**Hand-over note: visit to a hotel purchasing cooperative**

The cooperative will tender a framework contract for 3,000 room-service robots a year, each with a wall charging dock. Night staff are scarce. The porter loads an order and picks a room. The robot takes the lift, drives to the door, lets the guest take the order from a locked compartment with a powered door, and returns to charge.

**What it must do**
- Carry 10 kg in at least 18 litres. Half a litre of spilt drink must not reach the electrics.
- Drive at 1.2 m/s and stop within 1 m. Run 6 hours, recharge in 8.
- Climb and hold on a 10 degree ramp, and cross 10 mm sills squarely, fully loaded. Never go down a stair.
- Turn on the spot inside a 600 mm circle, compartment open or shut. Lifts are shared with luggage, so less is welcome.
- Stand no higher than 1,100 mm and weigh no more than 60 kg empty.

**Guests**
- A steady 70 N push from any side, 0.9 m up, must not tip it.
- It must survive a 150 N blow at the emergency stop, and 150 N leaning on its top or on the compartment's sill.
- The closing door may press with 25 N at most.
- Emergency stop to ISO 13850. The dock's contacts must be dead when no robot is there.

**Fits into**
- Indoor carpet, stone and lift floors; the lifts' existing radio; 230 V through a standard IEC C13 lead.

**Upkeep**
- The hotels' own technicians do repairs. They must be able to change the battery without dismantling the upper body.

**Money and making**
- Works cost, with dock: 2,900 euros. Tooling has to earn its place.
- We have a general equipment shop with machining, sheet metal, welding and assembly. Regular suppliers cover casting, forging, plastics, rubber, extrusions, springs, coatings and electronics.

The designer's answer:

## What the hotel floor asks of it

I carry 50 kg for the robot, so 60 kg loaded, or 589 N.

- **Ramp:** 589 × (sin 10° + 0.03 rolling) = 120 N. On two 140 mm wheels that is 4.2 N m each. Standing still takes 589 × sin 10° = 102 N, or 3.6 N m each.
- **Push:** 70 N at 912 mm is 64 N m of overturning.
- **Energy:** 80 W for 6 hours is 480 Wh.
- **Stop:** a 0.7 s ramp from 1.2 m/s takes 0.42 m. Reaction time brings it to about 0.6 m.

x runs toward the door. The robot travels the other way, scanner first, and backs up only at 0.2 m/s.

## Staying inside the circle and on the floor

| Question | Option | At the brief's limits | Result |
|---|---|---|---|
| Drive | One steered driving wheel, fixed pair 150 mm behind centre | The nose swings 150 + 250 = 400 mm: an 800 mm circle | Out |
| | Two centre wheels fixed to the chassis | Leading castors on a 10 mm sill lift the centre 5.5 mm, and both tyres leave the floor | Out |
| | Two centre wheels on sprung arms | 14.7 mm of travel each way | Chosen |
| Door | Leaf hinged outward | A 299 mm leaf reaches 450 mm from the centre; 300 is allowed | Out |
| | Curved leaf turning inside the body | Adds nothing to the circle | Chosen |
| Push | Castors alone | Their outline passes 100 mm from the centre: 490 × 0.100 / 0.912 = 54 N | Out |
| | Castors, and rollers just clear of the floor at the rim | Nearest edge 170 mm: 91 N while upright | Chosen |

A base swollen to 600 mm could carry its castors further out, but would use all the room in the lift. The skirt is 490 mm across and reaches 256 mm at the nose, so the robot turns in 512 mm.

## Keeping two tyres pressed down

Each hub motor rides on its own trailing arm, so a sill under one wheel leaves the other alone. The pivot is 130 mm ahead of the wheel and 55 mm up. Pulling therefore adds 55/130 = 0.42 of the pull to the tyres, and braking takes as much away. The springs press with 84 N each. With the hub's own weight, each tyre carries about 113 N.

The motors give 5 N m rated against 4.2 needed, and their brakes 4 N m against 3.6. Each arm turns on a 12 mm shoulder screw in plain bushes, and ends its swing on rubber rings.

Four plate castors stand fore and aft. Two smaller ones behind the drive wheels resist leaning.

## Catching a push

Eight steel rollers stand on steel legs under the rim. A push straight over one can put the loaded robot's whole 589 N on it, so each is rated for 80 kg, or 785 N; polyamide ones of this size carry only about 400 N. Five are 6 mm clear of the floor. The three that run ahead of the castors are 11 mm clear, because they meet a 10 mm sill first. Each leg has a square tenon in the floor plate, so a push goes into the chassis and not into the bumper.

The 12 mm floor plate, the battery between the wheels and two 1.8 kg steel bars keep the weight low.

## A door that yields to a hand

The leaf turns about the column's axis on two 6000 bearings. A 20-tooth pinion drives a rack of 360-tooth pitch inside the leaf's carrier. The 100 rpm gear motor thus turns the door at 33 degrees a second, or 90 degrees in 2.7 s.

Motor current is limited to 3 N m at the door: 3 / 0.195 = 15.4 N at its upright edge, and 3 / 0.146 = 20.5 N where the edge runs in over the dome to the cap. A limit of 4 N m would allow 27 N there, over the 25 N. The controller already reverses at 2 N m. A bolt rises behind the shut door and drops without current, so the door can be pushed open on a dead robot.

## Bumper, stairs and dock

The whole skirt hangs on a floating steel frame, and 1 mm of movement opens a switch. It moves 10 mm from ahead and 3 mm from behind. Its springs (10 N/mm) store 0.5 J. A loaded robot carries 1.2 J at a creep and 43 J at full speed, so the bumper is a switch and no crash pad. Scanner, cameras and sonars must slow the robot first.

Three drop sensors look at the floor. The leading pair are 54 mm ahead of the castors, which suits a creep. At speed, a camera under the cap must see a metre of floor.

The dock's electrodes float on springs over 10 mm. Its circuit board must switch them on only when it senses a robot.

## Frame and skin at 3,000 a year

The cost aim settles the frame. A die-cast chassis would need large tools for parts nobody sees, so the frame is laser-cut plate on turned posts and stock T-slot uprights. Tooling money goes into the skin, where ribs, bosses and snaps replace separate parts.

A 150 N blow on the stop button, 724 mm above the deck, gives 109 N m. The front and rear uprights are 225 mm apart, so each of the four sees about 240 N.

| Pieces | Material | Process and what it asks |
|---|---|---|
| Column shells, skirt, bumper, bin | ABS | Moulded; 3 mm walls, draft, gates where holes or covers hide them |
| Cap, door, shield, camera window, light ring | PC | Moulded; cap and window in a grade that passes infrared |
| Side strips; charging panel, electrode holder | PC-ABS; V0 grade | Moulded |
| Dock halves | ABS V0 | Moulded |
| Door carrier, spring seats | PA6-GF30 | Moulded |
| Drip tray, camera hood | TPE | Moulded |
| Floor plate, deck, bumper frame, legs, clamps, nut plates, dock ballast | S235 | Laser-cut, tapped where needed, coated |
| Battery tray and bridge, sensor bracket | S235 | Laser-cut, bent |
| Shelf, bin, head and camera plates | 5052 | Laser-cut, tapped where needed |
| Contact strips | Brass | Laser-cut, nickel-plated |
| Arms | 6061-T6 | Forged, then milled at bores and faces |
| Hangers; ballast bars | S355; S235 | Sawn bar, drilled |
| Posts; door pivots | 6061-T6; stainless 303 | Turned |
| Uprights | 6063-T6 | Extruded, sawn |
| Pinion | Brass | Turned, hobbed |
| Springs | Spring steel; stainless in the dock | Coiled |
| Circuit boards | FR4 | Etched, placed, soldered |

Hub motors, servo drive, castors, rollers, battery, scanner, cameras, computers and charger are bought.

## Cables, building and battery changes

Motor cables rise from the axles in loops that take the arms' travel. The trunk climbs the rear uprights and passes behind the bin, clear of the door's sweep.

Assembly runs upward: floor plate with arms, castors and legs; electronics; deck; battery from below; shelf with door drive; bin and door; head and cap; shells; skirt and bumper. For a battery change, the robot is raised, and the bumper, which is screwed on from below, comes off to reach the leads. Four screws then let the pack down on its tray.

## Check against the brief

- **Circle:** met, 512 mm, door open or shut. The wider skirt that the push calls for will take more of the 600.
- **Height:** met, about 975 mm.
- **Mass:** 50 kg carried in the sums; to be weighed.
- **Payload and volume:** bin laid out for 10 kg; about 21 litres by estimate. To be tested.
- **Spill:** missed at the cap. In the bin, a loose tray holds a litre by estimate; to be tested. The cap's speaker and microphone holes let a drink in from above; they need a membrane.
- **Speed:** met, 163 / 60 turns a second × 0.44 m = 1.2 m/s.
- **Running time:** 25.6 V × 20 Ah / 80 W = 6.4 h, but the rated loads take 66 W and rolling loaded at full speed 21 W more, which gives 5.9 h. Not shown until the mean draw is worked out; above 85 W the pack must grow.
- **Recharge:** 20 Ah at 5 A is 4 h with the computers off; to be tested with them on.
- **Ramp:** missed on any floor that gives the tyres a friction below 0.56. Torque and brakes suffice, but parked facing downhill, the tyres keep 183 N and need 102 / 183 = 0.56. To be tested, above all on wet stone. Stronger springs must load the tyres more, here and on sills; what the castors can spare has to be worked out. Downhill the controller holds it to a creep: a stop from full speed would add 60 × 1.2 / 0.7 = 103 N.
- **Sills:** missed. Scanner first, the three leading rollers clear a 10 mm sill by 1 mm. The pair just ahead of the drive wheels and the roller at the tail are only 6 mm up and rely on the castors' lift. That is missing on a narrow sill and on leaving a wide one, so they can touch it. I estimate a friction of 0.62 when loaded. To be tested. Those three must go up to 11 mm too, but that adds lean under a push, so it has to wait for a wider stance.
- **Stopping and stairs:** about 0.6 m on a friction of 103 / 183 = 0.56; 1 m takes about 0.26. To be tested. Full-speed protection depends on the camera. Near mapped stairs, or without that view, the controller holds the robot to a creep, so that the drop sensors can stop it.
- **Steady push:** missed once all rollers clear the sills. Lean and the off-centre mass eat into the 91 N. I estimate 71 N in the worst direction, almost no margin; to be tested. It rocks onto its rollers well before that. Raising three of them for the sills lets it lean further and takes the 71 N below the 70 N asked. The rollers must stand further out under a wider skirt, within the 600 mm circle; how far has to be worked out.
- **Blow and leaning:** to be tested. A 150 N push that is kept up at the stop button overturns it. How long the blow lasts has to be agreed with the cooperative, and the rollers' stance sized for it.
- **Rollers:** a push straight over one can put 589 N on it, against a rating of 785 N. To be tested.
- **Door force:** the current limit gives 15.4 N at the upright edge and 20.5 N over the dome, under the 25 N. These are steady forces: the motor's rotor, geared 918 to 1, adds a blow that has to be worked out; if it passes 25 N, the door must close more slowly. To be tested; the test must also show that the door still shuts.
- **Lock:** a bolt holds the shut door, but not on a dead robot; the cooperative must say whether that will do.
- **Emergency stop:** height met at 938 mm, within the standard's 600 to 1,700 mm; the circuit is still to be assessed to ISO 13850.
- **Dead contacts:** left to the dock's circuit board; to be tested.
- **Carpet:** the sums take 0.03 for rolling; on the ramp 5 N m allow 0.07. To be measured on the hotels' pile.
- **Lift radio and mains:** radio in the navigation computer, to be tested in the lifts; C14 inlet fits the lead.
- **Battery change:** met; the upper body stays on.
- **Repairs:** two screws free the rear shell, then four the front one. To be tried with a hotel technician.
- **Cost:** not costed; it has to be added up against the 2,900 euros before release. Plate frame, stock uprights and bought running gear serve it.

The model that follows doesn't have the wider skirt and stance, the three raised rollers, the stronger springs or the cap's membranes yet. They hold up its release.

design.py (build123d, millimetres) builds the pieces and their assembly, and ends with product, the parts list, where each made piece names the folder of its shop programs. Its other words: bodies: what moves as one, the first standing still; joins: how the copies of a body hold; joints: a tree, each at 0 in the pose drawn; stops: copies that meet at the end of a range; couples: gears, screws, belts and cables; followers: pushed along until they touch; rolls: how it runs on the floor; springs: their two ends; order: each copy with the way it comes from, and how far; show: about six seconds of the product at work; along: threaded on before the wire is fixed; carries: the load of its use; yearly: how many are made in a year; spec: the ratings, loads, sizes and flows of such a product; drives: what moves each axis; tools: tool points with their payload; harnesses: wires and cables with their ends, holds and runs, cut to length. Part 1 of 4:

FILE: design.py
"""Hotel room-service robot at its charging dock. It travels toward -x, scanner first, and backs up only at a creep of 0.2 m/s; the door is on the +x side."""
import math
from functools import cache
from itertools import accumulate

from build123d import *


# ---- Skin
WALL = 3
DRAFT = 1.5
SEAM = 0.5
COVE, ROOT = WALL / 2, WALL / 4  # radii inside the mouldings: between two walls, and at the foot of a rib or boss
BOSS_D = 8.4  # round a 4.2 tapping screw
LAP = 3  # the rear shell's inner half reaches so far into the front shell
SKIRT_R = 245
SKIRT_ROWS = [(229, 32), (236, 44), (242, 85), (SKIRT_R, 145), (244, 214)]  # radius, height
LEAD, LEAD_TAPER, APRON_Z = 11, 0.2, 211  # the leading half reaches so much further: at the end of its stroke it still stands ahead of the light ring
RING_Z0, RING_Z1, RING_R0, RING_R1 = 215, 236.5, 241, 240
RING_WALL_R, RING_FOOT_R, RING_SCREW_R = 222.5, 211, 215.5
RING_SLOT_L, RING_SLOT_W = 4.8, 3.6  # radial slots take up the scatter of its shrinkage and keep it centred
BODY_Z0, NECK_Z, NECK_R = 237, 900, 201
TAPER, FLARE, FLARE_H = 0.019, 26.4, 88  # the column widens downward and flares out to the ring
RIM_Z, RIM_SLOPE = 885, 12.5  # the white shells' upper edge, at the seam
SHIELD_R, SHIELD_T, SILL_Z = 204.5, 2.4, 620
WINDOW_Z, WINDOW_ARCH, WINDOW_SEAM = 467, 230, 0.3  # crown and radius of the camera window's upper edge
PANEL_R, PANEL_TOP = 202, 582  # sunk panel behind the shield
FRONT_U = [(0, 412), (48, 421), (90, 451), (117, 498), (134, 565), (143, 635), (147, 720), (149, 805), (153, 837), (164, 855), (184, 872)]  # half width, height
FRONT_BEVEL = [(0, 342), (56, 357), (104, 412), (131, 484), (144, 562), (150, 635), (152, 720), (154, 803), (157, 832), (167, 849), (187, 866)]
REAR_U = [(0, 755), (45, 760), (85, 783), (112, 830), (130, 872), (150, 897), (170, 908), (186, 914)]
REAR_BEVEL = [(0, 747), (47, 752), (90, 777), (118, 826), (135, 868), (153, 891), (171, 902), (187, 908)]
STRIP_W, STRIP_H, STRIP_Z, STRIP_FLANGE = 44, 368, 595, 5
SILL_LINE = 0.8  # depth of the V that runs on from the sill to the side strips
LEDGE_Z, KEY_Y, KEY_X0, KEY_X1, KEY_H = 845, 172, 94.5, 103, 8  # the cap stands on the front shell's top ribs, and holds its horns by a key
RIB_T, RIB_DRAFT, RIB_HALF = 1.8, 3, 78
FRONT_RIBS = [(290, 8, 0), (460, 8, 135), (700, 3.5, 160), (LEDGE_Z - RIB_T / 2, 3.5, 160)]  # height, depth, half width left free
REAR_RIBS = [(360, 8, 0), (530, 8, 0), (680, 3.5, 0)]
SEAM_TAB_ZS, SEAM_TAB_L, SEAM_TAB_W = (320, 385, 795, 830), 8, 3.4  # they reach behind the rear shell
SNAP_ZS, SNAP_W, SNAP_T, SNAP_ROOT, SNAP_INSET, SNAP_HOLE, SNAP_BARB = (450, STRIP_Z, 740), 24, 2.5, -42, 4.3, 5.2, 0.8  # behind the side strips
SLOT_Z, SLOT_H = 278, 32  # the scanner looks out through this slot
SLOT_NOTCH_R, SHUT_OFF = 27, 4  # room for its head; the lean of faces on which a mould's halves shut
SLOT_BACK = [(-128, 28), (-73, 98), (-73, 124), (-21, 236)]  # its back wall leaves 240 degrees free
CAP_ROWS = [(200.5, 740), (197.2, 912), (184, 990)]
CAP_Z, CAP_SLOPE, CAP_CROWN, CAP_EDGE, CAP_LAP = 947, 13, 1100, 7, 9
CAP_NOTCH = [(146, 0), (121, 92), (132, 144), (170, 190)]  # the cap's edge round the door, from above
NOTCH_BLENDS = (14, 40)  # at its ear and its corner
LIP_T, LIP_GAP, LIP_Z0 = 2.4, 2.2, 866  # that edge turns down to the door's dome, so no finger gets between them
OVAL_X, OVAL_A, OVAL_B, OVAL_STEP = -8, 165, 118, 0.8  # raised middle panel
SCREEN_X, SCREEN_Z, SCREEN_SLOPE = -62, 950, 10  # middle of the pocket's floor
SCREEN_L, SCREEN_W, SCREEN_T = 106, 170, 5
BEZEL_L, BEZEL_W, BEZEL_H, BEZEL_CORNER, BEZEL_BEVEL = 138, 202, 10, 8, 40  # flat, bevelled plinth round the screen
SCREEN_GAP, SCREEN_BED = 1.1, 1  # room round the glass, and its foam tape
CABLE_HOLE, CABLE_HOLE_X = 24, -80  # under the screen
FRONT_GATE_Z, REAR_GATE_Z, GATE_HOLE, GATE_ROOT = 520, 500, 10, 8  # where the sprues are drilled away
GRILLE_X, GRILLE_Y, GRILLE_PITCH = -22, 145, 7
MIC_X, MIC_R = 62, 30
STOP_Z, STOP_HOLE = 938, 16.2  # the 16 mm stop button stands out of the cap's leading wall
RELEASE_ANGLE = -11  # the flush button beside it lifts the brakes while it is held
DOOR_R0, DOOR_R1, DOOR_Z0, DOOR_Z1, DOOR_SHOULDER, DOOR_T = 196.5, 192.5, 589, 898, 48, 2.5  # the leaf lies on a cone between these radii and heights
DOOR_HALF, DOOR_SWING = 50, -90  # it opens to the guest's left
DOOR_DRAFT, DOOR_CREASE = 0.6, 0.5  # of its edges; the step where its dome begins
EDGE_Z0, EDGE_R, EDGE_NOSE, EDGE_GRIP, EDGE_SKIN = 622, 130, 8, 6, 0.6  # soft trim on its closing edge

# ---- Base
WHEEL_D, WHEEL_W, WHEEL_Y = 140, 45, 180
AXLE_D, AXLE_FLAT, AXLE_END, AXLE_PLAY = 16, 6.5, 120, 0.3
FLOOR_Z, FLOOR_T, FLOOR_R = 84, 12, 228
DECK_Z, PLATE_T, DECK_R = 211, 3, 224
FLOOR_TOP, DECK_TOP = FLOOR_Z + FLOOR_T, DECK_Z + PLATE_T
BAY_H = DECK_Z - FLOOR_TOP
SHEET_T, BEND_R = 2, 2
CASTOR_X, CASTOR_Y, CASTOR_D, CASTOR_TRAIL, CASTOR_HOLES = 160, 62, 64, 16, 48  # as far out as they can swivel inside the skirt
SIDE_CASTOR_AT, SIDE_CASTOR_D, SIDE_CASTOR_H = (106, 141), 50, 69  # a smaller one behind each drive wheel keeps the body from leaning between the arms
STEM_D, STEM_L, STEM_COLLAR = 10, 25, 5
# Eight anti-tip rollers on legs stand round the rim, clear of the floor, and catch a push.
ROLLER_D, ROLLER_W, ROLLER_GAP, SILL_GAP, ROLLER_STUD, ROLLER_COLLAR = 24, 10, 6, 11, 6, 1
LEG_W, LEG_T, LEG_PLAY, LEG_WASHER_T = 14, 10, 0.4, 2  # a square tenon sits in the floor plate, and a screw pulls its shoulders tight
LEG_KINDS = {"Roller leg": (10, ROLLER_GAP), "Leading leg": (11, SILL_GAP), "Nose leg": (20, SILL_GAP)}  # the toe's reach, and the roller's gap to the floor
LEG_FEET = {kind: (reach, gap + ROLLER_D / 2 - FLOOR_Z) for kind, (reach, gap) in LEG_KINDS.items()}  # the roller's axis, from the leg's shoulders
TENON_H = FLOOR_T - 1
BAR_X, BAR_L, BAR_H, BAR_T = 98.5, 190, 60, 20  # a ballast bar hangs at each end of the battery
POST_D = 14
# Each wheel rides on a trailing arm of its own, with its own spring and stops. The pivot lies above the floor:
# pulling presses the tyres down by 0.4 of the pull, and braking hands as much over to the castors.
SWING_X, SWING_Z, SWING = -130, 55, 6.5  # degrees each way: 15 mm at the wheels
PIN_D, PIN_L, PIN_THREAD, BUSH_D, BUSH_L = 12, 30, 10, 14, 10  # ISO 7379 shoulder screws in flanged bushes
CARRIER_Y, CARRIER_L, CARRIER_LEG, CARRIER_EYE, CARRIER_FOOT, CARRIER_TOP = 136, 27.6, 37, 24, 64.2, 90
CLAMP_PITCH_X, CLAMP_PITCH_Y, CLAMP_T = 27, 14, 6
HANGER_X, HANGER_W, HANGER_T, HANGER_PITCH = -120, 50, 12, 18  # it stands back from the leading castor
HANGER_Y, HANGER_L = CARRIER_Y - (PIN_L + HANGER_T) / 2, FLOOR_Z - SWING_Z + CARRIER_EYE / 2
DOWEL_D, DOWEL_L, DOWEL_PITCH, DOWEL_DEPTH = 5, 10, 36, 7  # two spring pins set each hanger, and so its wheel, straight; two more locate each ballast bar
LIMIT_X, LIMIT_D, LIMIT_L, LIMIT_HOLE = -70, 8, 40, 16  # a shoulder screw through each carrier ends the swing on rubber rings
STOP_RING_D, STOP_RING_T, STOP_WASHER_T = 24, 3, 2
SEAT_D, SEAT_T, SEAT_H = 38, 3, 11
# 84 N a wheel climb a 10 mm sill only with a friction of about 0.62, and hold on the ramp only with 0.56, so stronger springs must replace these; at 3.4 N/mm the body resists more the further it is pitched, and the castors stay down under the brakes.
SPRING_D, SPRING_WIRE, SPRING_COILS, SPRING_FREE = 36, 3.2, 9, 140
SPRING_FITTED = DECK_Z - CARRIER_TOP - 2 * SEAT_T
BATTERY_L, BATTERY_W, BATTERY_H, BATTERY_Z, BATTERY_PLAY = 170, 140, 130, 30, 3
PAD_T, HAT_FOOT, HAT_SCREW = 5, 20, 13.5  # the feet of tray and bridge and their screws, from the pack
BRIDGE_TOP = BATTERY_Z + BATTERY_H + PAD_T + SHEET_T
TRAY_W, BRIDGE_W = 160, 84  # the tray hangs across the robot, clear of the trailing arms, and comes down with the pack
DRIVE_X, DRIVE_L, DRIVE_W, DRIVE_H = 151, 90, 146, 31
BOARD_T, BOARD_LIFT = 1.6, 6
POWER_X = -142
BOARDS = {"Power board": (72, 200), "Controller board": (130, 76), "Door board": (80, 60), "Dock board": (70, 70)}
BOARD_INSET, BOARD_CORNER = 5, 3
SONAR_ANGLES, SONAR_ZS, SONAR_HOLE, SONAR_D, SONAR_R = (0, 155, 205), (108, 136), 13, 10, 231
SONAR_Z, PINHOLE, PINHOLE_PITCH = sum(SONAR_ZS) / 2, 3, 84  # a small opening above and below the door side's sonar
# Three drop sensors look straight down through open air, 54 before the leading castors and 62 behind the others; a stop from a creep takes 23.
DROP_SPOTS, DROP_L, DROP_W, DROP_H, DROP_PITCH = [(206, 0, -20), (217, 156, 0), (217, -156, 0)], 20, 14, 10, 30  # radius, angle, offset across
DROP_TRIP = 125  # 37 below the floor: further than it falls away at a sill or a ramp's crest, and well short of a stair's step
# The whole skirt is the bumper. Its halves are screwed to a steel frame that floats under the floor plate:
# it slides along x and swings about a pin at the tail, so that it gives to a push from any side.
BUMP, BUMP_BACK = 10, 3  # its stroke from ahead and from behind; both end on steel before the light ring is touched
GUIDE_D, GUIDE_L, GLIDE_D, GLIDE_T, TAIL_X = 5, 6, 34, 2.5, 219
FRAME_R0, FRAME_R1, FRAME_WEB, FRAME_Z = 222, 238, 5.5, FLOOR_Z - GUIDE_L + GLIDE_T
PLUNGER_D, DETENT_D, BUMP_SWITCH_D, BUMP_SWITCH_L = 8, 5.5, 12, 30  # each ball rests in a hole of the frame: 1 mm any way lifts it the 0.7 that switches
CENTRING_D, CENTRING_WIRE, CENTRING_COILS, CENTRING_FREE, CENTRING_Z, CENTRING_ANGLE = 10, 1.5, 21, 46, 74.5, 225  # 10 N/mm together, against 4 N of friction
ANCHOR_D, ANCHOR_NECK, ANCHOR_PITCH = 6, 3.8, 54  # grooved pins DIN 1469
CENTRING_FITTED = ANCHOR_PITCH + ANCHOR_NECK  # inside the loops, like the free length: they bear on the far sides of the necks
TAB_W, TAB_T, TAB_HOLE = 12, 3, 4.8  # ISO 273 coarse for M4
PORT_FACE, PORT_BACK, PORT_W, PORT_H, PORT_T, PORT_GAP = -232, -203, 124, 104, 2.5, 12  # the charging panel
PORT_Z = FLOOR_TOP + PORT_H / 2
CONTACT_L, CONTACT_W, CONTACT_T, CONTACT_ZS, STUD_PITCH = 90, 10, 2, (108, 143), 56
LOCK_Z, LOCK_D, LOCK_FLATS, LOCK_L, LOCK_WINDOW = 181, 19, 16, 22, 50  # the key switch lies flush in the panel, 22 behind the bumper's skin

# ---- Column
PROFILE, GROOVE, GROOVE_LIP = 20, 5, 1.8  # 20 x 20 T-slot profile, slot 5
SHELF_Z, SHELF_R = 569, 194
SHELF_TOP = SHELF_Z + PLATE_T
BIN_PLATE_Z, HEAD_Z, HEAD_R = 612, 906, 186
HEAD_TOP = HEAD_Z + PLATE_T
LOWER_UPRIGHT_L, UPPER_UPRIGHT_L = SHELF_Z - DECK_TOP, HEAD_Z - SHELF_TOP
FRONT_UPRIGHT, REAR_UPRIGHT, HEAD_UPRIGHT = (165, 62), (-60, 110), (-158, 80)
CLOCK_PIN_D, CLOCK_PIN_L, CLOCK_PIN_X = GROOVE, 10, (PROFILE - GROOVE_LIP) / 2  # a pin in its groove keeps each upright square
SHELL_SCREW_ZS, SHELL_CORES, BIN_SCREW_ZS = (380, 510), (24, 13), (670, 800)
SCANNER_X, CAMERA_Z, ANTENNA_Z = -158, 446, 400
CAMERA_PITCH, CAMERA_PLUG_HOLE = 45, 18
# A second camera looks ahead and down through the cap, from a hood that parts its projector from its eyes.
# The robot creeps unless this camera sees a metre of floor; a stop from 1.2 m/s takes 0.6.
CAMERA_L, CAMERA_W, CAMERA_CORNER, CAMERA_DIP, LENS_PITCH = 90, 25, 12, 30, 30
HOOD_T, HOOD_GRIP, HOOD_L, HOOD_FLARE, HOOD_EYE, HOOD_SQUEEZE = 1.6, 8, 36, 20, 16, 0.2
BRACKET_X, BRACKET_W, BRACKET_LEGS = -143, 84, [(33, 180), (45, CAMERA_DIP - 90)]  # length, heading
COMPUTER_X, COMPUTER_L, COMPUTER_W, COMPUTER_H = 75, 120, 150, 48
BIN_BACK, BIN_W, BIN_H, BIN_Z, BIN_CORNER, BIN_GAP, BIN_INSET, LAMP_Z = -148, 284, 268, 751, 24, 1.5, 9.5, 845
DRIP_X, DRIP_R, DRIP_TOP, DRIP_T = 5, 186, 638, 2  # the drip tray holds a litre
MODULE, PINION_TEETH, RACK_TEETH, TOOTH_Z, TOOTH_H, PINION_ANGLE = 1, 20, 360, 580, 8, DOOR_SWING / 2
PINION_GAP = 2.75  # under the carrier's web, which sags with the door's weight and a full bin
PINION_R = MODULE * (RACK_TEETH - PINION_TEETH) / 2
WEB_Z, RIM_TOP, DOOR_SCREW_Z, DOOR_SCREW_ANGLES = TOOTH_Z + TOOTH_H, 607, 598, (-36, -12, 12, 36)
WEB_TOP = WEB_Z + WALL  # the door's lower edge stands on it
PIVOT_D, BEARING_D, BEARING_W, PIVOT_COLLAR, PIVOT_FLOAT = 10, 26, 8, 14, 2  # bearing 6000; the upper one finds its own height on its pivot, so the head never rests on the door
BEARING_SEAT, PIVOT_FIT = BEARING_D + 0.15, PIVOT_D - 0.02  # bonded into the mouldings; it slides onto its pivot
FIN_R0, FIN_R1, FIN_T, FIN_H, END_SWITCH_R, BUFFER_R, BUFFER_D = 84, 124, 2.4, 13.5, 96, 117, 10
MOTOR_D, MOTOR_L, MOTOR_PILOT, MOTOR_PCD, MOTOR_FLOAT = 42, 108, 25, 35, 1  # it floats in the shelf's holes to set the mesh, and drops out with its pinion
BOLT_R, BOLT_D, BOLT_PROUD, BOLT_STROKE, BOLT_PITCH, BOLT_PLAY = 110, 6, 0.5, 6, 26, 0.3  # while it has current, a bolt rises behind the shut door's fin
HATCH_X, HATCH_L, HATCH_W = -35, 90, 86  # a hand reaches the controller's sockets through the deck

# ---- Dock
DOCK_BACK, DOCK_SPLIT, DOCK_FACE, DOCK_W, DOCK_FACE_W, DOCK_Z0, DOCK_H = -395, -352, -297, 370, 352, 2.4, 315
DOCK_Z = DOCK_Z0 + DOCK_H / 2
SCOOP_R, SCOOP_DEPTH, SCOOP_Z, SCOOP_LEDGE = 360, 40, 168, 14  # the hollow that the scanner homes on
HOLDER_W, HOLDER_H, HOLDER_FLANGE_X, HOLDER_TRAVEL, HOLDER_PIN_Y = 104, 58, -311, 10, 64
HOLDER_Z, HOLDER_GAP = sum(CONTACT_ZS) / 2, 9  # the bumper clears the nose by more than the strips can be out of line
HOLDER_FACE = PORT_FACE - 2 * CONTACT_T
RETURN_D, RETURN_WIRE, RETURN_FITTED, RETURN_FREE = 11.5, 0.8, 25.4, 35
BALLAST_X, BALLAST_W, BALLAST_H, BALLAST_T = -381, 270, 260, 6
CHARGER_AT, DOCK_BOARD_AT = (0, 225), (-88, 80)  # y, z
KEYHOLE_Y, KEYHOLE_Z = 70, 250
INLET_X, INLET_Z, PILOT_X, PILOT_Y = -373, 60, -366, 118


def both(*points):
    """Each point and its mirror image across y = 0."""
    return [(p[0], side * p[1], *p[2:]) for p in points for side in (1, -1)]


def grid(x, y, dx, dy):
    return [(x + i * dx / 2, y + j * dy / 2) for i in (1, -1) for j in (1, -1)]


def quartered(*points):
    """Each point and its mirror images across x = 0 and y = 0."""
    return [p for x, y in points for p in grid(0, 0, 2 * x, 2 * y)]


def about(points, x, y=0):
    return [(px - x, py - y) for px, py in points]


def polar(r, angle, across=0):
    a = math.radians(angle)
    return (r * math.cos(a) - across * math.sin(a), r * math.sin(a) + across * math.cos(a))


def slope(angle):
    return math.tan(math.radians(angle))


def board_holes(name, x=0, y=0):
    """One at each corner, and two more halfway along a long board."""
    dx, dy = (size - 2 * BOARD_INSET for size in BOARDS[name])
    return grid(x, y, dx, dy) + (grid(x, y, dx, 0)[::2] if dy > 100 else grid(x, y, 0, dy)[:2] if dx > 100 else [])


# ---- Hole patterns
CASTORS = grid(0, 0, 2 * CASTOR_X, 2 * CASTOR_Y)
CASTOR_SCREWS = [p for c in CASTORS for p in grid(*c, CASTOR_HOLES, CASTOR_HOLES)]
POSTS = quartered((95, 158)) + both((150, 105), (-40, 102), (PORT_BACK + POST_D / 2, PORT_W / 2 - 1))  # the last pair backs the charging panel
SIDE_CASTORS = both(SIDE_CASTOR_AT)
LEGS = [(204, 17.5, 1, -1, "Roller leg"), (-194, 6, -1, -1, "Nose leg")] + [  # x, y, the way of the toe along x, the roller's side along y; the first two stand between the bumper's springs
    (x, side * y, toe, side, kind) for x, y, toe, kind in ((152, 124, 1, "Roller leg"), (-87, 183, 1, "Roller leg"), (-160, 117.5, -1, "Leading leg")) for side in (1, -1)]
HANGER_SCREWS = grid(HANGER_X, 0, HANGER_PITCH, 2 * HANGER_Y)
BAR_SCREWS = quartered((BAR_X, 60))
DOWELS = grid(HANGER_X, 0, DOWEL_PITCH, 2 * HANGER_Y) + quartered((BAR_X, DOWEL_PITCH / 2))
SPRINGS, LIMITS = both((0, CARRIER_Y)), both((LIMIT_X, CARRIER_Y))
TRAY_SCREWS, BRIDGE_SCREWS = grid(0, 0, 136, BATTERY_W + 2 * HAT_SCREW), grid(0, 0, BATTERY_L + 2 * HAT_SCREW, 56)
SKIRT_TABS = both((181, 122), (108, 190))
BUMPER_TABS = [(-x - LEAD, y) for x, y in SKIRT_TABS]
GUIDES, TAIL, DETENTS = quartered((146, 151)), (TAIL_X, 0), both((-126, 176))
FRAME_ANCHORS = quartered((222, 58))
PLATE_ANCHORS = quartered([round(a + b, 1) for a, b in zip(FRAME_ANCHORS[0], polar(ANCHOR_PITCH, CENTRING_ANGLE))])
DRIVE_SCREWS = grid(DRIVE_X, 0, 30, DRIVE_W - 10)
PORT_SCREWS = both((PORT_BACK + 7, 38))
DROP_SCREWS = [polar(r, a, off + side * DROP_PITCH / 2) for r, a, off in DROP_SPOTS for side in (1, -1)]
BRACKET_SCREWS = both((BRACKET_X - 8, 30))
RING_SCREWS = [polar(RING_SCREW_R, a) for a in range(0, 360, 60)]
UPRIGHTS = both(FRONT_UPRIGHT, REAR_UPRIGHT)
HEAD_UPRIGHTS = both(HEAD_UPRIGHT) + [(40, 162)]
DECK_PINS, SHELF_PINS = ([(x + CLOCK_PIN_X, y) for x, y in feet] for feet in (UPRIGHTS, HEAD_UPRIGHTS))
SCANNER_SCREWS = grid(SCANNER_X, 0, 44, 44)
COMPUTER_SCREWS = grid(COMPUTER_X, 0, 90, COMPUTER_W + 14)
FAN_AT = (70, -135)
FAN_SCREWS = grid(*FAN_AT, 32, 32)
DOOR_BOARD_AT = (-85, 0)
BIN_POSTS = [(-125, -60), (-110, 100), (55, 118)]
CAP_FEET = grid(SCREEN_X, 0, 72, 136)
CAP_POSTS = both((-168, 56, 40), (-75, 158, 20))  # x, y, length; screwed from below, behind and beside the bin
MOTOR_HOLES = [polar(MOTOR_PCD / 2, a) for a in range(45, 360, 90)]
MOTOR_SCREWS = [polar(PINION_R + along, PINION_ANGLE, across) for along, across in MOTOR_HOLES]
BOLT_AT = (BOLT_R, -(FIN_T + BOLT_D) / 2 - BOLT_PLAY)
BOLT_SCREWS = [(BOLT_R + side * BOLT_PITCH / 2, BOLT_AT[1]) for side in (1, -1)]
BUFFERS = [(BUFFER_R, (BUFFER_D + FIN_T) / 2), (-(BUFFER_D + FIN_T) / 2, -BUFFER_R)]
PLAYER_X = -72
PLAYER_SCREWS = grid(PLAYER_X, 0, 58, 90)
SPEAKER_SCREWS = grid(GRILLE_X, 0, 70, 2 * GRILLE_Y)
MIC_SCREWS = both((MIC_X, 41))
DECK_GROMMETS, SHELF_GROMMETS, HEAD_GROMMETS = both((-70, 58)), both((-162, 52)) + [(-15, 45)], both((-146, 56))
BALLAST_SCREWS = grid(0, DOCK_Z, BALLAST_W - 16, BALLAST_H - 16)  # y, z
DOCK_SCREWS = [(side * 160, z) for side in (1, -1) for z in (24, 135, 294)]  # y, z

CHARGER_SCREWS = grid(*CHARGER_AT, 120, 107)  # y, z
EARTH_AT = (112, 110)  # y, z
LEVER_PRESSED = 8.75  # a microswitch's lever above its holes: it switches at 9.1 and bottoms at 8.3
SWITCH_HOLES, SWITCH_ADJUST = [(-4.75, 0), (4.75, 0)], 3.6  # wide holes in the shelf set each switch by 0.8 either way
SWITCHES = [Pos(END_SWITCH_R, FIN_T / 2 + LEVER_PRESSED, SHELF_TOP) * Rot(0, 0, 180), Pos(-FIN_T / 2 - LEVER_PRESSED, -END_SWITCH_R, SHELF_TOP) * Rot(0, 0, -90)]
SWITCH_SCREWS = [tuple((place * Pos(*hole)).position) for place in SWITCHES for hole in SWITCH_HOLES]

BASE = (Align.CENTER, Align.CENTER, Align.MIN)


# ================================================================ Shapes that several pieces use
def block(x0=-600, x1=600, y0=-600, y1=600, z0=-100, z1=1200):
    return Solid.make_box(x1 - x0, y1 - y0, z1 - z0, Plane((x0, y0, z0)))


def peg(start, way, length, d, draft=0):
    """A round boss or pin, d across at its start, that widens by its draft."""
    plane = Plane(start, z_dir=way)
    return Solid.make_cone(d / 2, d / 2 + length * slope(draft), length, plane) if draft else Solid.make_cylinder(d / 2, length, plane)


def figure(points):
    """A face through these corners; a third number is that corner's radius."""
    with BuildSketch() as face:
        with BuildLine():
            Polyline(*[p[:2] for p in points], close=True)
        make_face()
        for x, y, radius in (p for p in points if len(p) == 3):
            fillet(face.vertices().sort_by_distance((x, y, 0))[0], radius)
    return face.sketch


def turned(points):
    """A profile of (radius, z) revolved about z."""
    with BuildPart() as part:
        with BuildSketch(Plane.XZ):
            add(figure(points))
        revolve(axis=Axis.Z)
    return part.part


def arc_band(profile, half=DOOR_HALF, middle=0):
    """A profile of (radius, z) revolved over the angles middle - half to middle + half."""
    with BuildPart() as part:
        with BuildSketch(Plane.XZ.rotated((0, 0, middle - half))):
            add(figure(profile))
        revolve(axis=Axis.Z, revolution_arc=2 * half)
    return part.part


def tub(*sections):
    """A drafted box along x through sections (x, width, height, middle z, corner radius)."""
    with BuildPart() as part:
        for x, width, height, z, corner in sections:
            with BuildSketch(Plane.YZ.offset(x)):
                with Locations((0, z)):
                    RectangleRounded(width, height, corner)
        loft(ruled=True)
    return part.part


def drafted(x0, x1, width, height, z, corner, draft=DRAFT):
    """A box that has these sizes at x0 and narrows toward x1."""
    less = 2 * abs(x1 - x0) * slope(draft)
    return tub((x0, width, height, z, corner), (x1, width - less, height - less, z, corner))


def pocket(x0, x1, width, height, z, corner, draft=DRAFT):
    """The room in a moulded box: drafted, and coved round its floor at x1."""
    with BuildPart() as part:
        add(drafted(x0, x1, width, height, z, corner, draft))
        fillet(part.faces().sort_by_distance((x1, 0, z))[0].edges(), COVE)
    return part.part


def moulding(form, *holes):
    """A moulded piece is its outside, which the cavity forms, less its room, which the core forms, and the holes of slides and drills."""
    with BuildPart() as part:
        add(form[0])
        for cut in filter(None, (form[1], *holes)):
            add(cut, mode=Mode.SUBTRACT)
    return part.part


# ================================================================ Skin
def column_r(z):
    return NECK_R + TAPER * (NECK_Z - z) + FLARE * math.exp((BODY_Z0 - z) / FLARE_H)


@cache
def column(inset=0.0, side=1, below=0):
    """The column's body, inset from its skin; its lower edge slopes down inward for draft."""
    points = [(column_r(z) - inset, z) for z in (BODY_Z0 - below, 260, 290, 330, 380, 440, 520, 620, 720, 830, 940)]
    with BuildPart() as part:
        with BuildSketch(Plane.XZ.rotated((0, 0, 90 + 90 * side))):
            with BuildLine():
                Spline(*points)
                Polyline(points[-1], (0, points[-1][1] + 20), (0, points[0][1] - 20), points[0])
            make_face()
        revolve(axis=Axis.Z)
    return part.part


def u_wire(points, lead):
    """A U through points (x, y, z) and their mirror images, shut above; lead spaces the points."""
    whole, spaced = [(x, -y, z) for x, y, z in points[:0:-1]] + points, [(-y, z) for y, z in lead[:0:-1]] + lead
    curve = Edge.make_spline([Vector(p) for p in whole], parameters=[0, *accumulate(math.dist(a, b) for a, b in zip(spaced, spaced[1:]))])
    corners = [whole[-1], (*whole[-1][:2], 1020), (*whole[0][:2], 1020), whole[0]]
    return Wire([curve, *(Edge.make_line(a, b) for a, b in zip(corners, corners[1:]))])


def u_prism(points, x0, x1, grow=0.0):
    outline = u_wire([(x0, y * (1 + grow / 125), z - grow) for y, z in points], points)
    return Solid.extrude(Face(outline), (x1 - x0, 0, 0))


def u_opening(edge, bevel, side, inset=0.0):
    """A shell's U-shaped opening with the bevel round it."""
    edge_in = [(y * (1 + inset / 135), z - inset) for y, z in edge]
    low = [(side * math.sqrt((min(SHIELD_R, column_r(z) - 1.5) - inset) ** 2 - y * y), y, z) for y, z in edge_in]
    high = [(side * math.sqrt((column_r(z) + 0.6 - inset) ** 2 - y * y), y, z) for y, z in bevel]
    rows = [[(side * 30, y, z) for y, z in edge_in], low, high, [(side * 300, y, z) for y, z in bevel]]
    return Solid.make_loft([u_wire(row, edge) for row in rows], ruled=True)


def rim_plane(lower=0):
    return Plane((0, 0, RIM_Z - lower), z_dir=(slope(RIM_SLOPE), 0, 1))


def strip_prism(grow=0.0, y0=-400, y1=400):
    with BuildPart() as part:
        with BuildSketch(Plane.XZ.offset(-y1)):
            with Locations((0, STRIP_Z)):
                SlotOverall(STRIP_H + 2 * grow, STRIP_W + 2 * grow, rotation=90)
        extrude(amount=y1 - y0)
    return part.part


def hoop_rib(z, depth, free, middle=0):
    """A rib round the inside of a shell; it leaves out the door's opening."""
    root, flank = column_r(z) - WALL, slope(RIB_DRAFT)
    half = [(root + 1, RIB_T / 2 + flank), (root - depth, RIB_T / 2 - depth * flank)]
    with BuildPart() as rib:
        add(arc_band([(r, z + h) for r, h in half] + [(r, z - h) for r, h in half[::-1]], RIB_HALF, middle))
        if free:
            add(drafted(0, 300, 2 * free + 10, 60, z, 1), mode=Mode.SUBTRACT)
    return rib.part


def blade(plan, side, z, root, tip):
    """A tab that crosses the side seam, from its plan; root and tip: (x, height)."""
    with BuildPart() as part:
        with BuildSketch(Plane.XZ):
            Polygon(*[(x, z + way * h / 2) for way, (x, h) in ((1, root), (1, tip), (-1, tip), (-1, root))], align=None)
        extrude(amount=SKIRT_R, both=True)
        with BuildSketch():
            Polygon(*[(x, side * y) for x, y in plan[::side]], align=None)
            Circle(column_r(z) - WALL / 2, mode=Mode.INTERSECT)
        extrude(amount=RIM_Z, dir=(0, 0, 1), mode=Mode.INTERSECT)
    return part.part


def seam_tab(z, side):
    """With the lap it forms a groove for the rear shell's edge."""
    wall, heel, root = column_r(z + RIB_T) - WALL, LAP + 0.3, 44
    plan = [(-SEAM_TAB_L, wall - SEAM_TAB_W), (root, wall - SEAM_TAB_W - 0.8), (root, wall + 1), (heel, wall + 1), (heel, wall - 0.1), (0, wall - 0.15), (-SEAM_TAB_L, wall - 0.8)]
    return blade(plan, side, z, (root, RIB_T + 0.6), (-SEAM_TAB_L, RIB_T - 0.5))


def snap_tongue(z, side):
    """It reaches from the rear shell behind the side strip, and springs onto the strip's stud."""
    face, nose = column_r(z) - SNAP_INSET, SEAM_TAB_L
    plan = [(SNAP_ROOT, face - SNAP_T), (nose, face - SNAP_T + 0.5), (nose, face - 1.1), (nose - 3, face - 0.05), (SNAP_ROOT, face + 0.4)]
    return blade(plan, side, z, (SNAP_ROOT, SNAP_W), (nose, SNAP_W - 3))


@cache
def front_shell_form():
    seat = FRONT_UPRIGHT[0] + PROFILE / 2
    tabs = [seam_tab(z, side) for z in SEAM_TAB_ZS for side in (1, -1)]
    line = column_r(SILL_Z) - SILL_LINE
    with BuildPart() as opening:
        add(u_opening(FRONT_U, FRONT_BEVEL, 1))
        add(turned([(0, 380), (PANEL_R, 380), (PANEL_R, PANEL_TOP), (0, PANEL_TOP + 20)]).rotate(Axis.Z, 180), mode=Mode.SUBTRACT)
    with BuildPart() as outside:
        add(column())
        split(bisect_by=Plane.YZ.offset(SEAM / 2))
        split(bisect_by=rim_plane(), keep=Keep.BOTTOM)
        add(opening.part, mode=Mode.SUBTRACT)
        add(drafted(210, 185, 86, 26, CAMERA_Z, 6, 3), mode=Mode.SUBTRACT)  # the camera looks through here
        add(turned([(line, SILL_Z), (line + 3, SILL_Z - 3), (line + 3, SILL_Z + 3)]), mode=Mode.SUBTRACT)
        add(tabs)
    with BuildPart() as backing:
        add(u_opening(FRONT_U, FRONT_BEVEL, 1, WALL))
        split(bisect_by=Plane((150, 0, PANEL_TOP + 3), z_dir=(-0.05, 0, 1)), keep=Keep.BOTTOM)
        add(peg((0, 0, 300), (0, 0, 1), 400, 2 * (PANEL_R - WALL)).rotate(Axis.Z, 180), mode=Mode.SUBTRACT)
    with BuildPart() as rebate:
        add(column(WALL / 2, 1, 5))
        split(bisect_by=Plane.YZ.offset(LAP + 0.3), keep=Keep.BOTTOM)
    with BuildPart() as room:
        add(column(WALL, 1, 8))
        add(backing.part, mode=Mode.SUBTRACT)
        add(rebate.part)
        add(strip_prism(0.25))
        add(tabs + [hoop_rib(*rib) for rib in FRONT_RIBS], mode=Mode.SUBTRACT)
        add([drafted(KEY_X1, KEY_X0, RIB_T, KEY_H + 1, LEDGE_Z + (KEY_H - 1) / 2, 0.3).translate((0, side * KEY_Y, 0)) for side in (1, -1)], mode=Mode.SUBTRACT)
        for z, core in zip(SHELL_SCREW_ZS, SHELL_CORES):  # cored bosses for M4 inserts, screwed from behind through the uprights
            for _, y in both(FRONT_UPRIGHT):
                add(peg((seat, y, z), (1, 0, 0), 30, 9, 0.7), mode=Mode.SUBTRACT)
                add([peg((seat, y, z), (1, 0, 0), 8.5, 5), peg((seat, y, z), (1, 0, 0), core, 4.8, -0.7)])
    return outside.part, room.part


def make_front_shell():
    return moulding(front_shell_form(), peg((PANEL_R + 1, 0, FRONT_GATE_Z), (-1, 0, 0), 2 * WALL, GATE_HOLE))


def scanner_slot(grow=0):
    back = [(x + grow, y - (grow if y == 98 else 0) * 0.6) for x, y in SLOT_BACK]
    with BuildPart() as part:
        with BuildSketch(Plane.XZ):
            mouth, deep = SLOT_H / 2 + grow, SLOT_H / 2 + grow - 260 * slope(1)
            Polygon((-250, SLOT_Z - mouth), (10, SLOT_Z - deep), (10, SLOT_Z + deep), (-250, SLOT_Z + mouth), align=None)
        extrude(amount=260, both=True)
        with BuildSketch():
            Polygon(*[(x, -y) for x, y in back[::-1]], *back, (-250, 250), (-250, -250), align=None)
        extrude(amount=400, mode=Mode.INTERSECT)
        fillet(part.edges().filter_by(lambda e: e.bounding_box().min.X > SCANNER_X and e.bounding_box().size.Z < SLOT_H / 2), COVE + grow)
    return part.part


@cache
def rear_shell_form():
    seat = REAR_UPRIGHT[0] - PROFILE / 2
    tongues = [snap_tongue(z, side) for z in SNAP_ZS for side in (1, -1)]
    with BuildPart() as lip:
        add(column(WALL / 2 + 0.15, -1, -1))
        add(block(-2, LAP), mode=Mode.INTERSECT)
    with BuildPart() as outside:
        add(column(0, -1))
        add(scanner_slot(), mode=Mode.SUBTRACT)
        split(bisect_by=Plane.YZ.offset(-SEAM / 2), keep=Keep.BOTTOM)
        add([lip.part, *tongues])
        add(u_opening(REAR_U, REAR_BEVEL, -1), mode=Mode.SUBTRACT)
        for _, y in both(REAR_UPRIGHT):  # screws deep in the slot
            add(peg((seat - 5, y, SLOT_Z), (1, 0, 0), 7, 4.5), mode=Mode.SUBTRACT)
    with BuildPart() as notch:  # the scanner's head stands in the slot
        with BuildSketch(Plane.XY.offset(SLOT_Z - 30)):
            with Locations((SCANNER_X, 0)):
                Circle(SLOT_NOTCH_R)
                flank = [polar(SLOT_NOTCH_R, 90 + SHUT_OFF, -along) for along in (60, 0)]
                Polygon(*[(x, -y) for x, y in flank[::-1]], *flank, align=None)
        extrude(amount=60)
    with BuildPart() as lining:
        add(scanner_slot(WALL))
        add(notch.part, mode=Mode.SUBTRACT)
    with BuildPart() as above:
        add(drafted(LAP + 1, -215, 440, 130, RIM_Z + 25, 5, SHUT_OFF))
        split(bisect_by=rim_plane())
    with BuildPart() as room:
        add(column(WALL, -1, 8))
        add(above.part)
        add(lining.part, mode=Mode.SUBTRACT)
        fillet(room.edges(Select.NEW), COVE)
        add(strip_prism(0.25))
        add(tongues + [hoop_rib(*rib, 180) for rib in REAR_RIBS], mode=Mode.SUBTRACT)
    return outside.part, room.part


REAR_GATE = (WALL - column_r(REAR_GATE_Z), 0, REAR_GATE_Z)
SNAP_HOLES = [((0, side * column_r(z), z), (0, -side, 0), SNAP_HOLE, 12) for z in SNAP_ZS for side in (1, -1)]


def drillings(holes):
    """Holes through an upright wall: (start, way, diameter, depth)."""
    return [Solid.make_cylinder(d / 2, depth, Plane(start, x_dir=(-way[1], way[0], 0), z_dir=way)) for start, way, d, depth in holes]


def sprue_root(gate):
    """What the drill leaves of a sprue on a hidden face."""
    return Location(gate, (0, 90, 0)) * turned([(0, -1), (GATE_ROOT / 2, -1), (GATE_ROOT / 2, 0.3 * GATE_ROOT), (0, 0.05)])


def make_rear_shell():
    with BuildPart() as shell:
        add(moulding(rear_shell_form(), *drillings(SNAP_HOLES)))
        add(sprue_root(REAR_GATE))
    return shell.part


@cache
def side_strip_form():
    def patch(inset, grow):
        with BuildPart() as part:
            add(column(inset))
            add(strip_prism(grow, 170, 300), mode=Mode.INTERSECT)
        return part.part

    with BuildPart() as outside:
        add(patch(0.4, 0))
        add(patch(WALL + 0.05, STRIP_FLANGE))  # solvent-bonded behind the front shell; the rear shell slides over it
    with BuildPart() as room:
        add(patch(WALL + 1.8, 60))
        add(patch(WALL - 0.2, -2.2))
        add([column(WALL - 0.2) & block(-40, 40, 170, 300, z - SNAP_W / 2 - 1, z + SNAP_W / 2 + 1) for z in SNAP_ZS])  # the rear shell's tongues pass the flange
        add([peg((0, column_r(z) - SNAP_INSET - SNAP_BARB, z), (0, 1, 0), WALL, SNAP_HOLE - 1.2, 35) for z in SNAP_ZS], mode=Mode.SUBTRACT)  # their studs
    return outside.part, room.part


def make_side_strip():
    return moulding(side_strip_form())


@cache
def shield_form(window=False):
    inner, lip = SHIELD_R - SHIELD_T, door_r(SILL_Z) + BIN_GAP
    with BuildPart() as outside:
        add(turned([(0, 400), (SHIELD_R, 400), (SHIELD_R, SILL_Z), (0, SILL_Z + 10)]).rotate(Axis.Z, 180))
        add(u_prism(FRONT_U, 100, 250, -0.5), mode=Mode.INTERSECT)
        with BuildSketch(Plane.YZ):  # the arched seam between shield and window
            with Locations((0, WINDOW_Z - WINDOW_ARCH)):
                Circle(WINDOW_ARCH + WINDOW_SEAM * (-0.5 if window else 0.5))
        extrude(amount=SKIRT_R, mode=Mode.INTERSECT if window else Mode.SUBTRACT)
    room = turned([(0, 350), (inner, 360), (inner, SILL_Z - 2.4), (lip, SILL_Z - 1.8), (lip, SILL_Z + 50), (0, SILL_Z + 60)])  # a lip closes the gap to the door
    return outside.part, room.rotate(Axis.Z, 180)


def make_shield():
    return moulding(shield_form())


def camera_window_form():
    return shield_form(window=True)


def make_camera_window():
    return moulding(camera_window_form())


SCREEN_PLANE = Plane((SCREEN_X, 0, SCREEN_Z), x_dir=(1, 0, -slope(SCREEN_SLOPE)), z_dir=(slope(SCREEN_SLOPE), 0, 1))


def crown(inset):
    """The ball whose top is the cap's slanted crown."""
    down, back = polar(CAP_CROWN, CAP_SLOPE)
    return Solid.make_sphere(CAP_CROWN - inset, Plane((-back, 0, CAP_Z - down), x_dir=(0, 0, -1), z_dir=(0, 1, 0)))


def with_plinth(top, inset):
    """This top with the screen's plinth on it, coved at its foot."""
    with BuildPart() as part:
        add(top)
        for depth in (inset, BEZEL_H + 3 * WALL):
            grow = depth * slope(BEZEL_BEVEL) - inset / math.cos(math.radians(BEZEL_BEVEL))
            with BuildSketch(SCREEN_PLANE.offset(BEZEL_H - depth)):
                RectangleRounded(BEZEL_L + 2 * grow, BEZEL_W + 2 * grow, BEZEL_CORNER + grow)
        loft(ruled=True)
        if not inset:
            fillet(part.edges(Select.NEW), COVE)
    return part.part

def cap_body(inset):
    rows = [(r - inset, z) for r, z in CAP_ROWS]
    with BuildPart() as part:
        with BuildSketch(Plane.XZ) as side:
            Polygon((0, rows[0][1] - inset), *rows, (0, rows[-1][1]), align=None)
            fillet(side.vertices().sort_by_distance((*rows[1], 0))[0], 200 - inset)
        revolve(axis=Axis.Z)
        add(crown(inset), mode=Mode.INTERSECT)
        fillet(part.faces().filter_by(GeomType.SPHERE)[0].edges(), CAP_EDGE - inset)
    with BuildPart() as oval:
        add(with_plinth(crown(inset - OVAL_STEP) & block(-SKIRT_R, SKIRT_R, -SKIRT_R, SKIRT_R, 850), inset))
        with BuildSketch(Plane.XY.offset(850)):
            with Locations((OVAL_X, 0)):
                Ellipse(OVAL_A - inset, OVAL_B - inset)
        extrude(amount=150, mode=Mode.INTERSECT)
        add(with_plinth(part.part, inset))
    return oval.part


def screen_pocket(grow):
    length, width = SCREEN_L + 2 * SCREEN_GAP, SCREEN_W + 2 * SCREEN_GAP
    with BuildPart() as part:
        with BuildSketch(SCREEN_PLANE.offset(-grow)):
            RectangleRounded(length + 1.6 * grow, width + 1.6 * grow, 4 + grow)
        with BuildSketch(SCREEN_PLANE.offset(20)):
            RectangleRounded(length + 9 + 2 * grow, width + 3 + 2 * grow, 6 + grow)
        loft(ruled=True)
        fillet(part.faces().sort_by(Axis.Z).filter_by(SCREEN_PLANE)[0].edges(), COVE + grow)
    return part.part


@cache
def door_notch():
    """The cap's opening for the door."""
    middle, ear, corner, far = CAP_NOTCH
    with BuildPart() as part:
        for z, shift in ((730, 4), (930, -1)):
            with BuildSketch(Plane((shift, 0, z))) as notch:
                with BuildLine():
                    ThreePointArc(both(ear)[1], middle, ear)
                    Polyline(ear, corner, far, (260, 0), *[(x, -y) for x, y in (far, corner, ear)])
                make_face()
                for (x, y), blend in zip((ear, corner), NOTCH_BLENDS):
                    fillet(notch.vertices().filter_by(lambda v: math.dist((v.X, abs(v.Y)), (x, y)) < 1), blend)
        loft(ruled=True)
    return part.part


@cache
def cap_form():
    grille = [(GRILLE_X + GRILLE_PITCH * (i + j % 2 / 2), GRILLE_Y + GRILLE_PITCH * j) for j in range(-2, 3) for i in range(abs(j) - 5, 6 - abs(j) - j % 2)]
    ports = [(MIC_X, 0)] + [(MIC_X + x, y) for x, y in (polar(MIC_R, a) for a in range(0, 360, 60))]
    with BuildPart() as outside:
        add(cap_body(0))
        add(door_notch(), mode=Mode.SUBTRACT)
        add(screen_pocket(0), mode=Mode.SUBTRACT)
        add([peg((x, y, 915), (0, 0, 1), 50, 2.6) for x, y in both(*grille)], mode=Mode.SUBTRACT)
        add([peg((x, y, 905), (0, 0, 1), 50, 2) for x, y in ports], mode=Mode.SUBTRACT)
        add([peg((x, y, HEAD_TOP + WALL), (0, 0, 1), 60, 10, 1) for x, y in CAP_FEET], mode=Mode.SUBTRACT)  # hollow feet under the screen
    with BuildPart() as below:  # the lower edge runs inside the white shells and down the rear U
        add(block(-300, 300, -300, 300, 650, 1000))
        split(bisect_by=rim_plane(CAP_LAP), keep=Keep.BOTTOM)
        add(u_prism(REAR_U, -320, -60, CAP_LAP), mode=Mode.SUBTRACT)
        with BuildSketch(Plane.XZ):  # and down to the front shell's ledges
            Polygon((0, RIM_Z), (35, LEDGE_Z), (310, LEDGE_Z), (310, RIM_Z), align=None)
        extrude(amount=310, both=True, mode=Mode.SUBTRACT)
        with BuildSketch(Plane.YZ.offset(KEY_X0 - 10)):  # notches for its keys
            with Locations((KEY_Y, LEDGE_Z + KEY_H / 2), (-KEY_Y, LEDGE_Z + KEY_H / 2)):
                Trapezoid(RIB_T + 1.6, KEY_H + 2, 90 - SHUT_OFF)
        extrude(amount=KEY_X1 - KEY_X0 + 20)
    with BuildPart() as lip:
        add(door_notch().translate((-LIP_T, 0, 0)))
        split(bisect_by=Plane.XY.offset(LIP_Z0))
        add(door_body(-LIP_GAP, DOOR_Z0), mode=Mode.SUBTRACT)
    with BuildPart() as room:
        add(cap_body(WALL))
        fillet(room.faces().filter_by(SCREEN_PLANE)[0].edges(), COVE)
        add(lip.part, mode=Mode.SUBTRACT)
        add(screen_pocket(WALL), mode=Mode.SUBTRACT)
        fillet(room.edges(Select.NEW), COVE)
        add([peg((x, y, HEAD_TOP), (0, 0, 1), 60, 14.4, 1) for x, y in CAP_FEET], mode=Mode.SUBTRACT)
        fillet(room.edges(Select.NEW), COVE)
        for x, y, length in CAP_POSTS:  # cored bosses for M4 inserts
            mouth = (x, y, HEAD_TOP + length)
            add(peg(mouth, (0, 0, 1), 30, 9, 0.7), mode=Mode.SUBTRACT)
            add([peg(mouth, (0, 0, 1), 8.5, 5), peg(mouth, (0, 0, 1), 18, 4.8, -0.7)])
        add(below.part)
    return outside.part, room.part


STOP_LEAN = (CAP_ROWS[1][0] - CAP_ROWS[2][0]) / (CAP_ROWS[2][1] - CAP_ROWS[1][1])
STOP_PLANE = Plane((STOP_LEAN * (STOP_Z - CAP_ROWS[1][1]) - CAP_ROWS[1][0], 0, STOP_Z), x_dir=(0, -1, 0), z_dir=(-1, 0, STOP_LEAN))
RELEASE_PLANE = Plane(Rot(0, 0, RELEASE_ANGLE) * STOP_PLANE.location)
BUTTON_HOLES = [(tuple(plane.offset(1).origin), tuple(-plane.z_dir), STOP_HOLE, 12) for plane in (STOP_PLANE, RELEASE_PLANE)]


def make_cap():
    return moulding(cap_form(), peg((CABLE_HOLE_X, 0, SCREEN_Z - 10), (0, 0, 1), 30, CABLE_HOLE), *drillings(BUTTON_HOLES))


def door_r(z):
    return DOOR_R0 + (DOOR_R1 - DOOR_R0) * (z - DOOR_Z0) / (DOOR_Z1 - DOOR_Z0)


def door_body(inset, z0):
    with BuildPart() as part:
        with BuildSketch(Plane.YZ.rotated((0, 0, 180))) as side:
            shoulder = (DOOR_R1 - inset, DOOR_Z1 - inset)
            Polygon((0, z0), (door_r(z0) - inset, z0), shoulder, (0, DOOR_Z1 - inset), align=None)
            fillet(side.vertices().sort_by_distance((*shoulder, 0))[0], DOOR_SHOULDER - inset)
        revolve(axis=Axis.Z)
    return part.part


def sector(z0, z1, hub, draft=0.0):
    """The door's share of the circle, with room for a hub at the axis; it narrows from z0 to z1."""
    with BuildPart() as part:
        with BuildSketch(Plane.XY.offset(z0)):
            half = [polar(330, DOOR_HALF), polar(70, DOOR_HALF), (0, hub)]
            Polygon(*half, *[(x, -y) for x, y in half[::-1]], align=None)
        extrude(amount=abs(z1 - z0), dir=(0, 0, math.copysign(1, z1 - z0)), taper=draft)
    return part.part


@cache
def door_form():
    seat, dome = DOOR_Z1 - BEARING_W, DOOR_Z1 - DOOR_SHOULDER
    crease = door_r(dome) - DOOR_CREASE
    with BuildPart() as outside:
        add(sector(DOOR_Z0 - 1, DOOR_Z1 + 1, 20, DOOR_DRAFT))
        add(peg((0, 0, 870), (0, 0, 1), 40, 44, -1))
        add(door_body(0, WEB_TOP), mode=Mode.INTERSECT)
        add(arc_band([(crease, dome), (crease + 3, dome - 2), (crease + 3, dome + 20), (crease - 20 * slope(DRAFT), dome + 20)], DOOR_HALF + 5), mode=Mode.SUBTRACT)
        add(turned([(0, seat - 5), (10.5, seat - 5), (10.5, seat), (BEARING_SEAT / 2, seat), (BEARING_SEAT / 2, DOOR_Z1 - 0.5), (BEARING_SEAT / 2 + 1, DOOR_Z1 + 0.5), (0, DOOR_Z1 + 0.5)]), mode=Mode.SUBTRACT)  # seat of a 6000 bearing
    with BuildPart() as room:
        add(door_body(DOOR_T, DOOR_Z0 - 5))
        add(peg((0, 0, seat - DOOR_T), (0, 0, 1), 12, BEARING_D + 2 * DOOR_T, 1), mode=Mode.SUBTRACT)
    return outside.part, room.part


def door_screw_holes(d):
    return [peg((*polar(200, a), DOOR_SCREW_Z), (*polar(-1, a), 0), 14, d) for a in DOOR_SCREW_ANGLES]


def make_door():
    return moulding(door_form(), *door_screw_holes(3.2))  # the holes lie below the sill


@cache
def light_ring_form():
    t, foot = 2.5, DECK_TOP + 2.5
    with BuildPart() as outside:
        add(turned([(RING_FOOT_R, DECK_TOP), (RING_R0, DECK_TOP), (RING_R0, RING_Z0), (RING_R1, RING_Z1), (235.2, RING_Z1), (234.8, RING_Z1 + 4), (233.6, RING_Z1 + 4), (233.4, RING_Z1),
                    (RING_WALL_R - t + 0.3, RING_Z1), (RING_WALL_R - t, foot, COVE), (RING_FOOT_R + 0.1, foot)]))
        with BuildSketch(Plane.XY.offset(DECK_Z)):
            with PolarLocations(RING_SCREW_R, len(RING_SCREWS)):
                SlotOverall(RING_SLOT_L, RING_SLOT_W)
        extrude(amount=8, mode=Mode.SUBTRACT)
    room = turned([(RING_WALL_R, DECK_Z), (400, DECK_Z), (400, RING_Z0), (RING_R0 - t, RING_Z0), (RING_R1 - t + 0.3, RING_Z1 - t, COVE), (RING_WALL_R + 0.25, RING_Z1 - t, COVE)])
    return outside.part, room


def make_light_ring():
    return moulding(light_ring_form())


def skirt_barrel(inset, side, less=0):
    rows = [(r - inset - less, z) for r, z in SKIRT_ROWS]
    with BuildPart() as part:
        with BuildSketch(Plane.XZ.rotated((0, 0, 90 + 90 * side))):
            with BuildLine():
                barrel = Spline(*rows[1:])
                TangentArc(rows[1], rows[0], tangent=-(barrel % 0))
                past = [[(rows[k][0] - (k == 0) * 2, rows[k][1] + way * 2)] if inset else [] for k, way in ((-1, 1), (0, -1))]
                Polyline(rows[-1], *past[0], (0, rows[-1][1] + 15 + inset), (0, rows[0][1] - 15 - inset), *past[1], rows[0])
            make_face()
        revolve(axis=Axis.Z)
        split(bisect_by=Plane(origin=(0, 0, 0), z_dir=(side, 0, 0)))
    return part.part


def skirt_body(inset, side):
    if side > 0:
        return skirt_barrel(inset, side)
    with BuildPart() as part:
        add(skirt_barrel(inset, side, LEAD_TAPER).translate((-LEAD, 0, 0)))
        loft([half.faces().filter_by(Plane.YZ)[0] for half in (part.part, skirt_barrel(inset, side))], ruled=True)
    return part.part


def skirt_half(side, tabs):
    with BuildPart() as outside:
        add(skirt_body(0, side))
        split(bisect_by=Plane((side * SEAM / 2, 0, 0), z_dir=(side, 0, 0)))
    with BuildPart() as room:
        add(skirt_body(WALL, side))
        for x, y in tabs:  # tabs under the bumper frame, flat on top; in a blow the wall itself bears on the frame
            sections = [(-6, TAB_W, TAB_T), (8, TAB_W + 0.6, TAB_T), (78, TAB_W + 3.5, TAB_T + 1.3)]
            add(tub(*[(x + side * along, w, t, FRAME_Z - t / 2, 0.5) for along, w, t in sections]).translate((0, y, 0)), mode=Mode.SUBTRACT)
    return outside.part, room.part


@cache
def skirt_form():
    return skirt_half(1, SKIRT_TABS)


def skirt_r(z):
    barrel = Edge.make_spline([Vector(r, 0, h) for r, h in SKIRT_ROWS[1:]])
    return barrel.split(Plane.XY.offset(z)).vertices().sort_by(Axis.Z)[0].X


def skirt_plane(angle, r, z):
    """A plane that looks squarely out of the skirt, at this angle and radius about its half's own axis."""
    x, y = polar(r, angle)
    return Plane((x - LEAD * (x < 0), y, z), x_dir=(-y, x, 0), z_dir=(x, y, 0)).offset(-LEAD_TAPER * (x < 0))


def sonar_holes(*angles):
    mouths = [skirt_plane(a, SKIRT_R + 1, z) for a in angles for z in SONAR_ZS]
    return [(tuple(mouth.origin), tuple(-mouth.z_dir), SONAR_HOLE, 12) for mouth in mouths]


def tab_holes(tabs):
    return [peg((x, y, FRAME_Z + 1), (0, 0, -1), TAB_T + 3, TAB_HOLE) for x, y in tabs]


SKIRT_HOLES = sonar_holes(SONAR_ANGLES[0]) + [((SKIRT_R + 1, 0, SONAR_Z + side * PINHOLE_PITCH / 2), (-1, 0, 0), PINHOLE, 12) for side in (1, -1)]
BUMPER_HOLES = sonar_holes(*SONAR_ANGLES[1:])


def make_skirt():
    return moulding(skirt_form(), *tab_holes(SKIRT_TABS), *drillings(SKIRT_HOLES))


@cache
def bumper_form():
    shape, hollow = skirt_half(-1, BUMPER_TABS)
    nose = -SKIRT_R - LEAD - 1
    with BuildPart() as outside:
        add(shape)
        add(drafted(nose, PORT_FACE, PORT_W + 2 * PORT_GAP, HOLDER_H + 2 * HOLDER_GAP, HOLDER_Z, 8, 3), mode=Mode.SUBTRACT)  # the window for the dock's nose
        add(drafted(nose, PORT_FACE, LOCK_WINDOW, LOCK_WINDOW, FLOOR_TOP + PORT_H - LOCK_WINDOW / 2, 8, 3), mode=Mode.SUBTRACT)  # and for the key
    with BuildPart() as room:
        add(hollow)
        rib = [(RING_R0 - 2, 0.6), (SKIRT_R + LEAD, 1.1)]  # it closes the gap to the light ring, and slides under it
        add(arc_band([(r, APRON_Z + h) for r, h in rib] + [(r, APRON_Z - h) for r, h in rib[::-1]], RIB_HALF, 180), mode=Mode.SUBTRACT)
    return outside.part, room.part


def make_bumper():
    return moulding(bumper_form(), *tab_holes(BUMPER_TABS), *drillings(BUMPER_HOLES))


# ================================================================ Dock
def scoop(grow):
    centre, r = DOCK_FACE - SCOOP_DEPTH + SCOOP_R, SCOOP_R + grow
    ledge = [(0, SCOOP_Z - 10 - grow), (r - SCOOP_DEPTH - 2, SCOOP_Z - grow), (r, SCOOP_Z + SCOOP_LEDGE - grow, COVE + grow)]
    return turned([*ledge, (r, 400), (0, 400)]).translate((centre, 0, 0))


def dock_front_body(inset):
    with BuildPart() as part:
        add(tub((DOCK_SPLIT, DOCK_W - 2 * inset, DOCK_H - 2 * inset, DOCK_Z, 12 - inset), (DOCK_FACE - inset, DOCK_FACE_W - 1.6 * inset, DOCK_H - 6 - 2 * inset, DOCK_Z - 1.6, 12 - inset)))
        fillet(part.faces().sort_by(Axis.X)[-1].edges(), 5 - inset)
        add(scoop(inset), mode=Mode.SUBTRACT)
        if inset:
            fillet(part.edges(Select.NEW), COVE)
    return part.part


DOCK_BOSS_X = -322  # the two halves' screw bosses meet here


@cache
def dock_front_form():
    with BuildPart() as outside:
        add(dock_front_body(0))
        add(drafted(DOCK_FACE + 1, DOCK_FACE - 5, HOLDER_W + 2, HOLDER_H + 2, HOLDER_Z, 7, 3), mode=Mode.SUBTRACT)
    with BuildPart() as room:
        add(dock_front_body(WALL))
        for y, z in DOCK_SCREWS:
            add(peg((DOCK_BOSS_X, y, z), (1, 0, 0), 24, BOSS_D, 0.7), mode=Mode.SUBTRACT)
            fillet(room.edges(Select.NEW), ROOT)
            add(peg((DOCK_BOSS_X, y, z), (1, 0, 0), 17 if z > SCOOP_Z else 21, 3.4, -0.55))
        for side in (1, -1):  # bosses for M5 inserts
            add(peg((HOLDER_FLANGE_X, side * HOLDER_PIN_Y, HOLDER_Z), (1, 0, 0), 12, 13, 1), mode=Mode.SUBTRACT)
            fillet(room.edges(Select.NEW), ROOT)
            add(peg((HOLDER_FLANGE_X, side * HOLDER_PIN_Y, HOLDER_Z), (1, 0, 0), 11, 6))
    return outside.part, room.part


def make_dock_front():
    return moulding(dock_front_form())


INLET_PLANE = Plane((INLET_X, DOCK_W / 2 - (DOCK_SPLIT - INLET_X) * slope(DRAFT), INLET_Z), x_dir=(-1, -slope(DRAFT), 0), z_dir=(-slope(DRAFT), 1, 0))
PILOT_PLANE = Plane((PILOT_X, PILOT_Y, DOCK_Z0 + DOCK_H - (DOCK_SPLIT - PILOT_X) * slope(DRAFT)), x_dir=(1, 0, slope(DRAFT)), z_dir=(-slope(DRAFT), 0, 1))
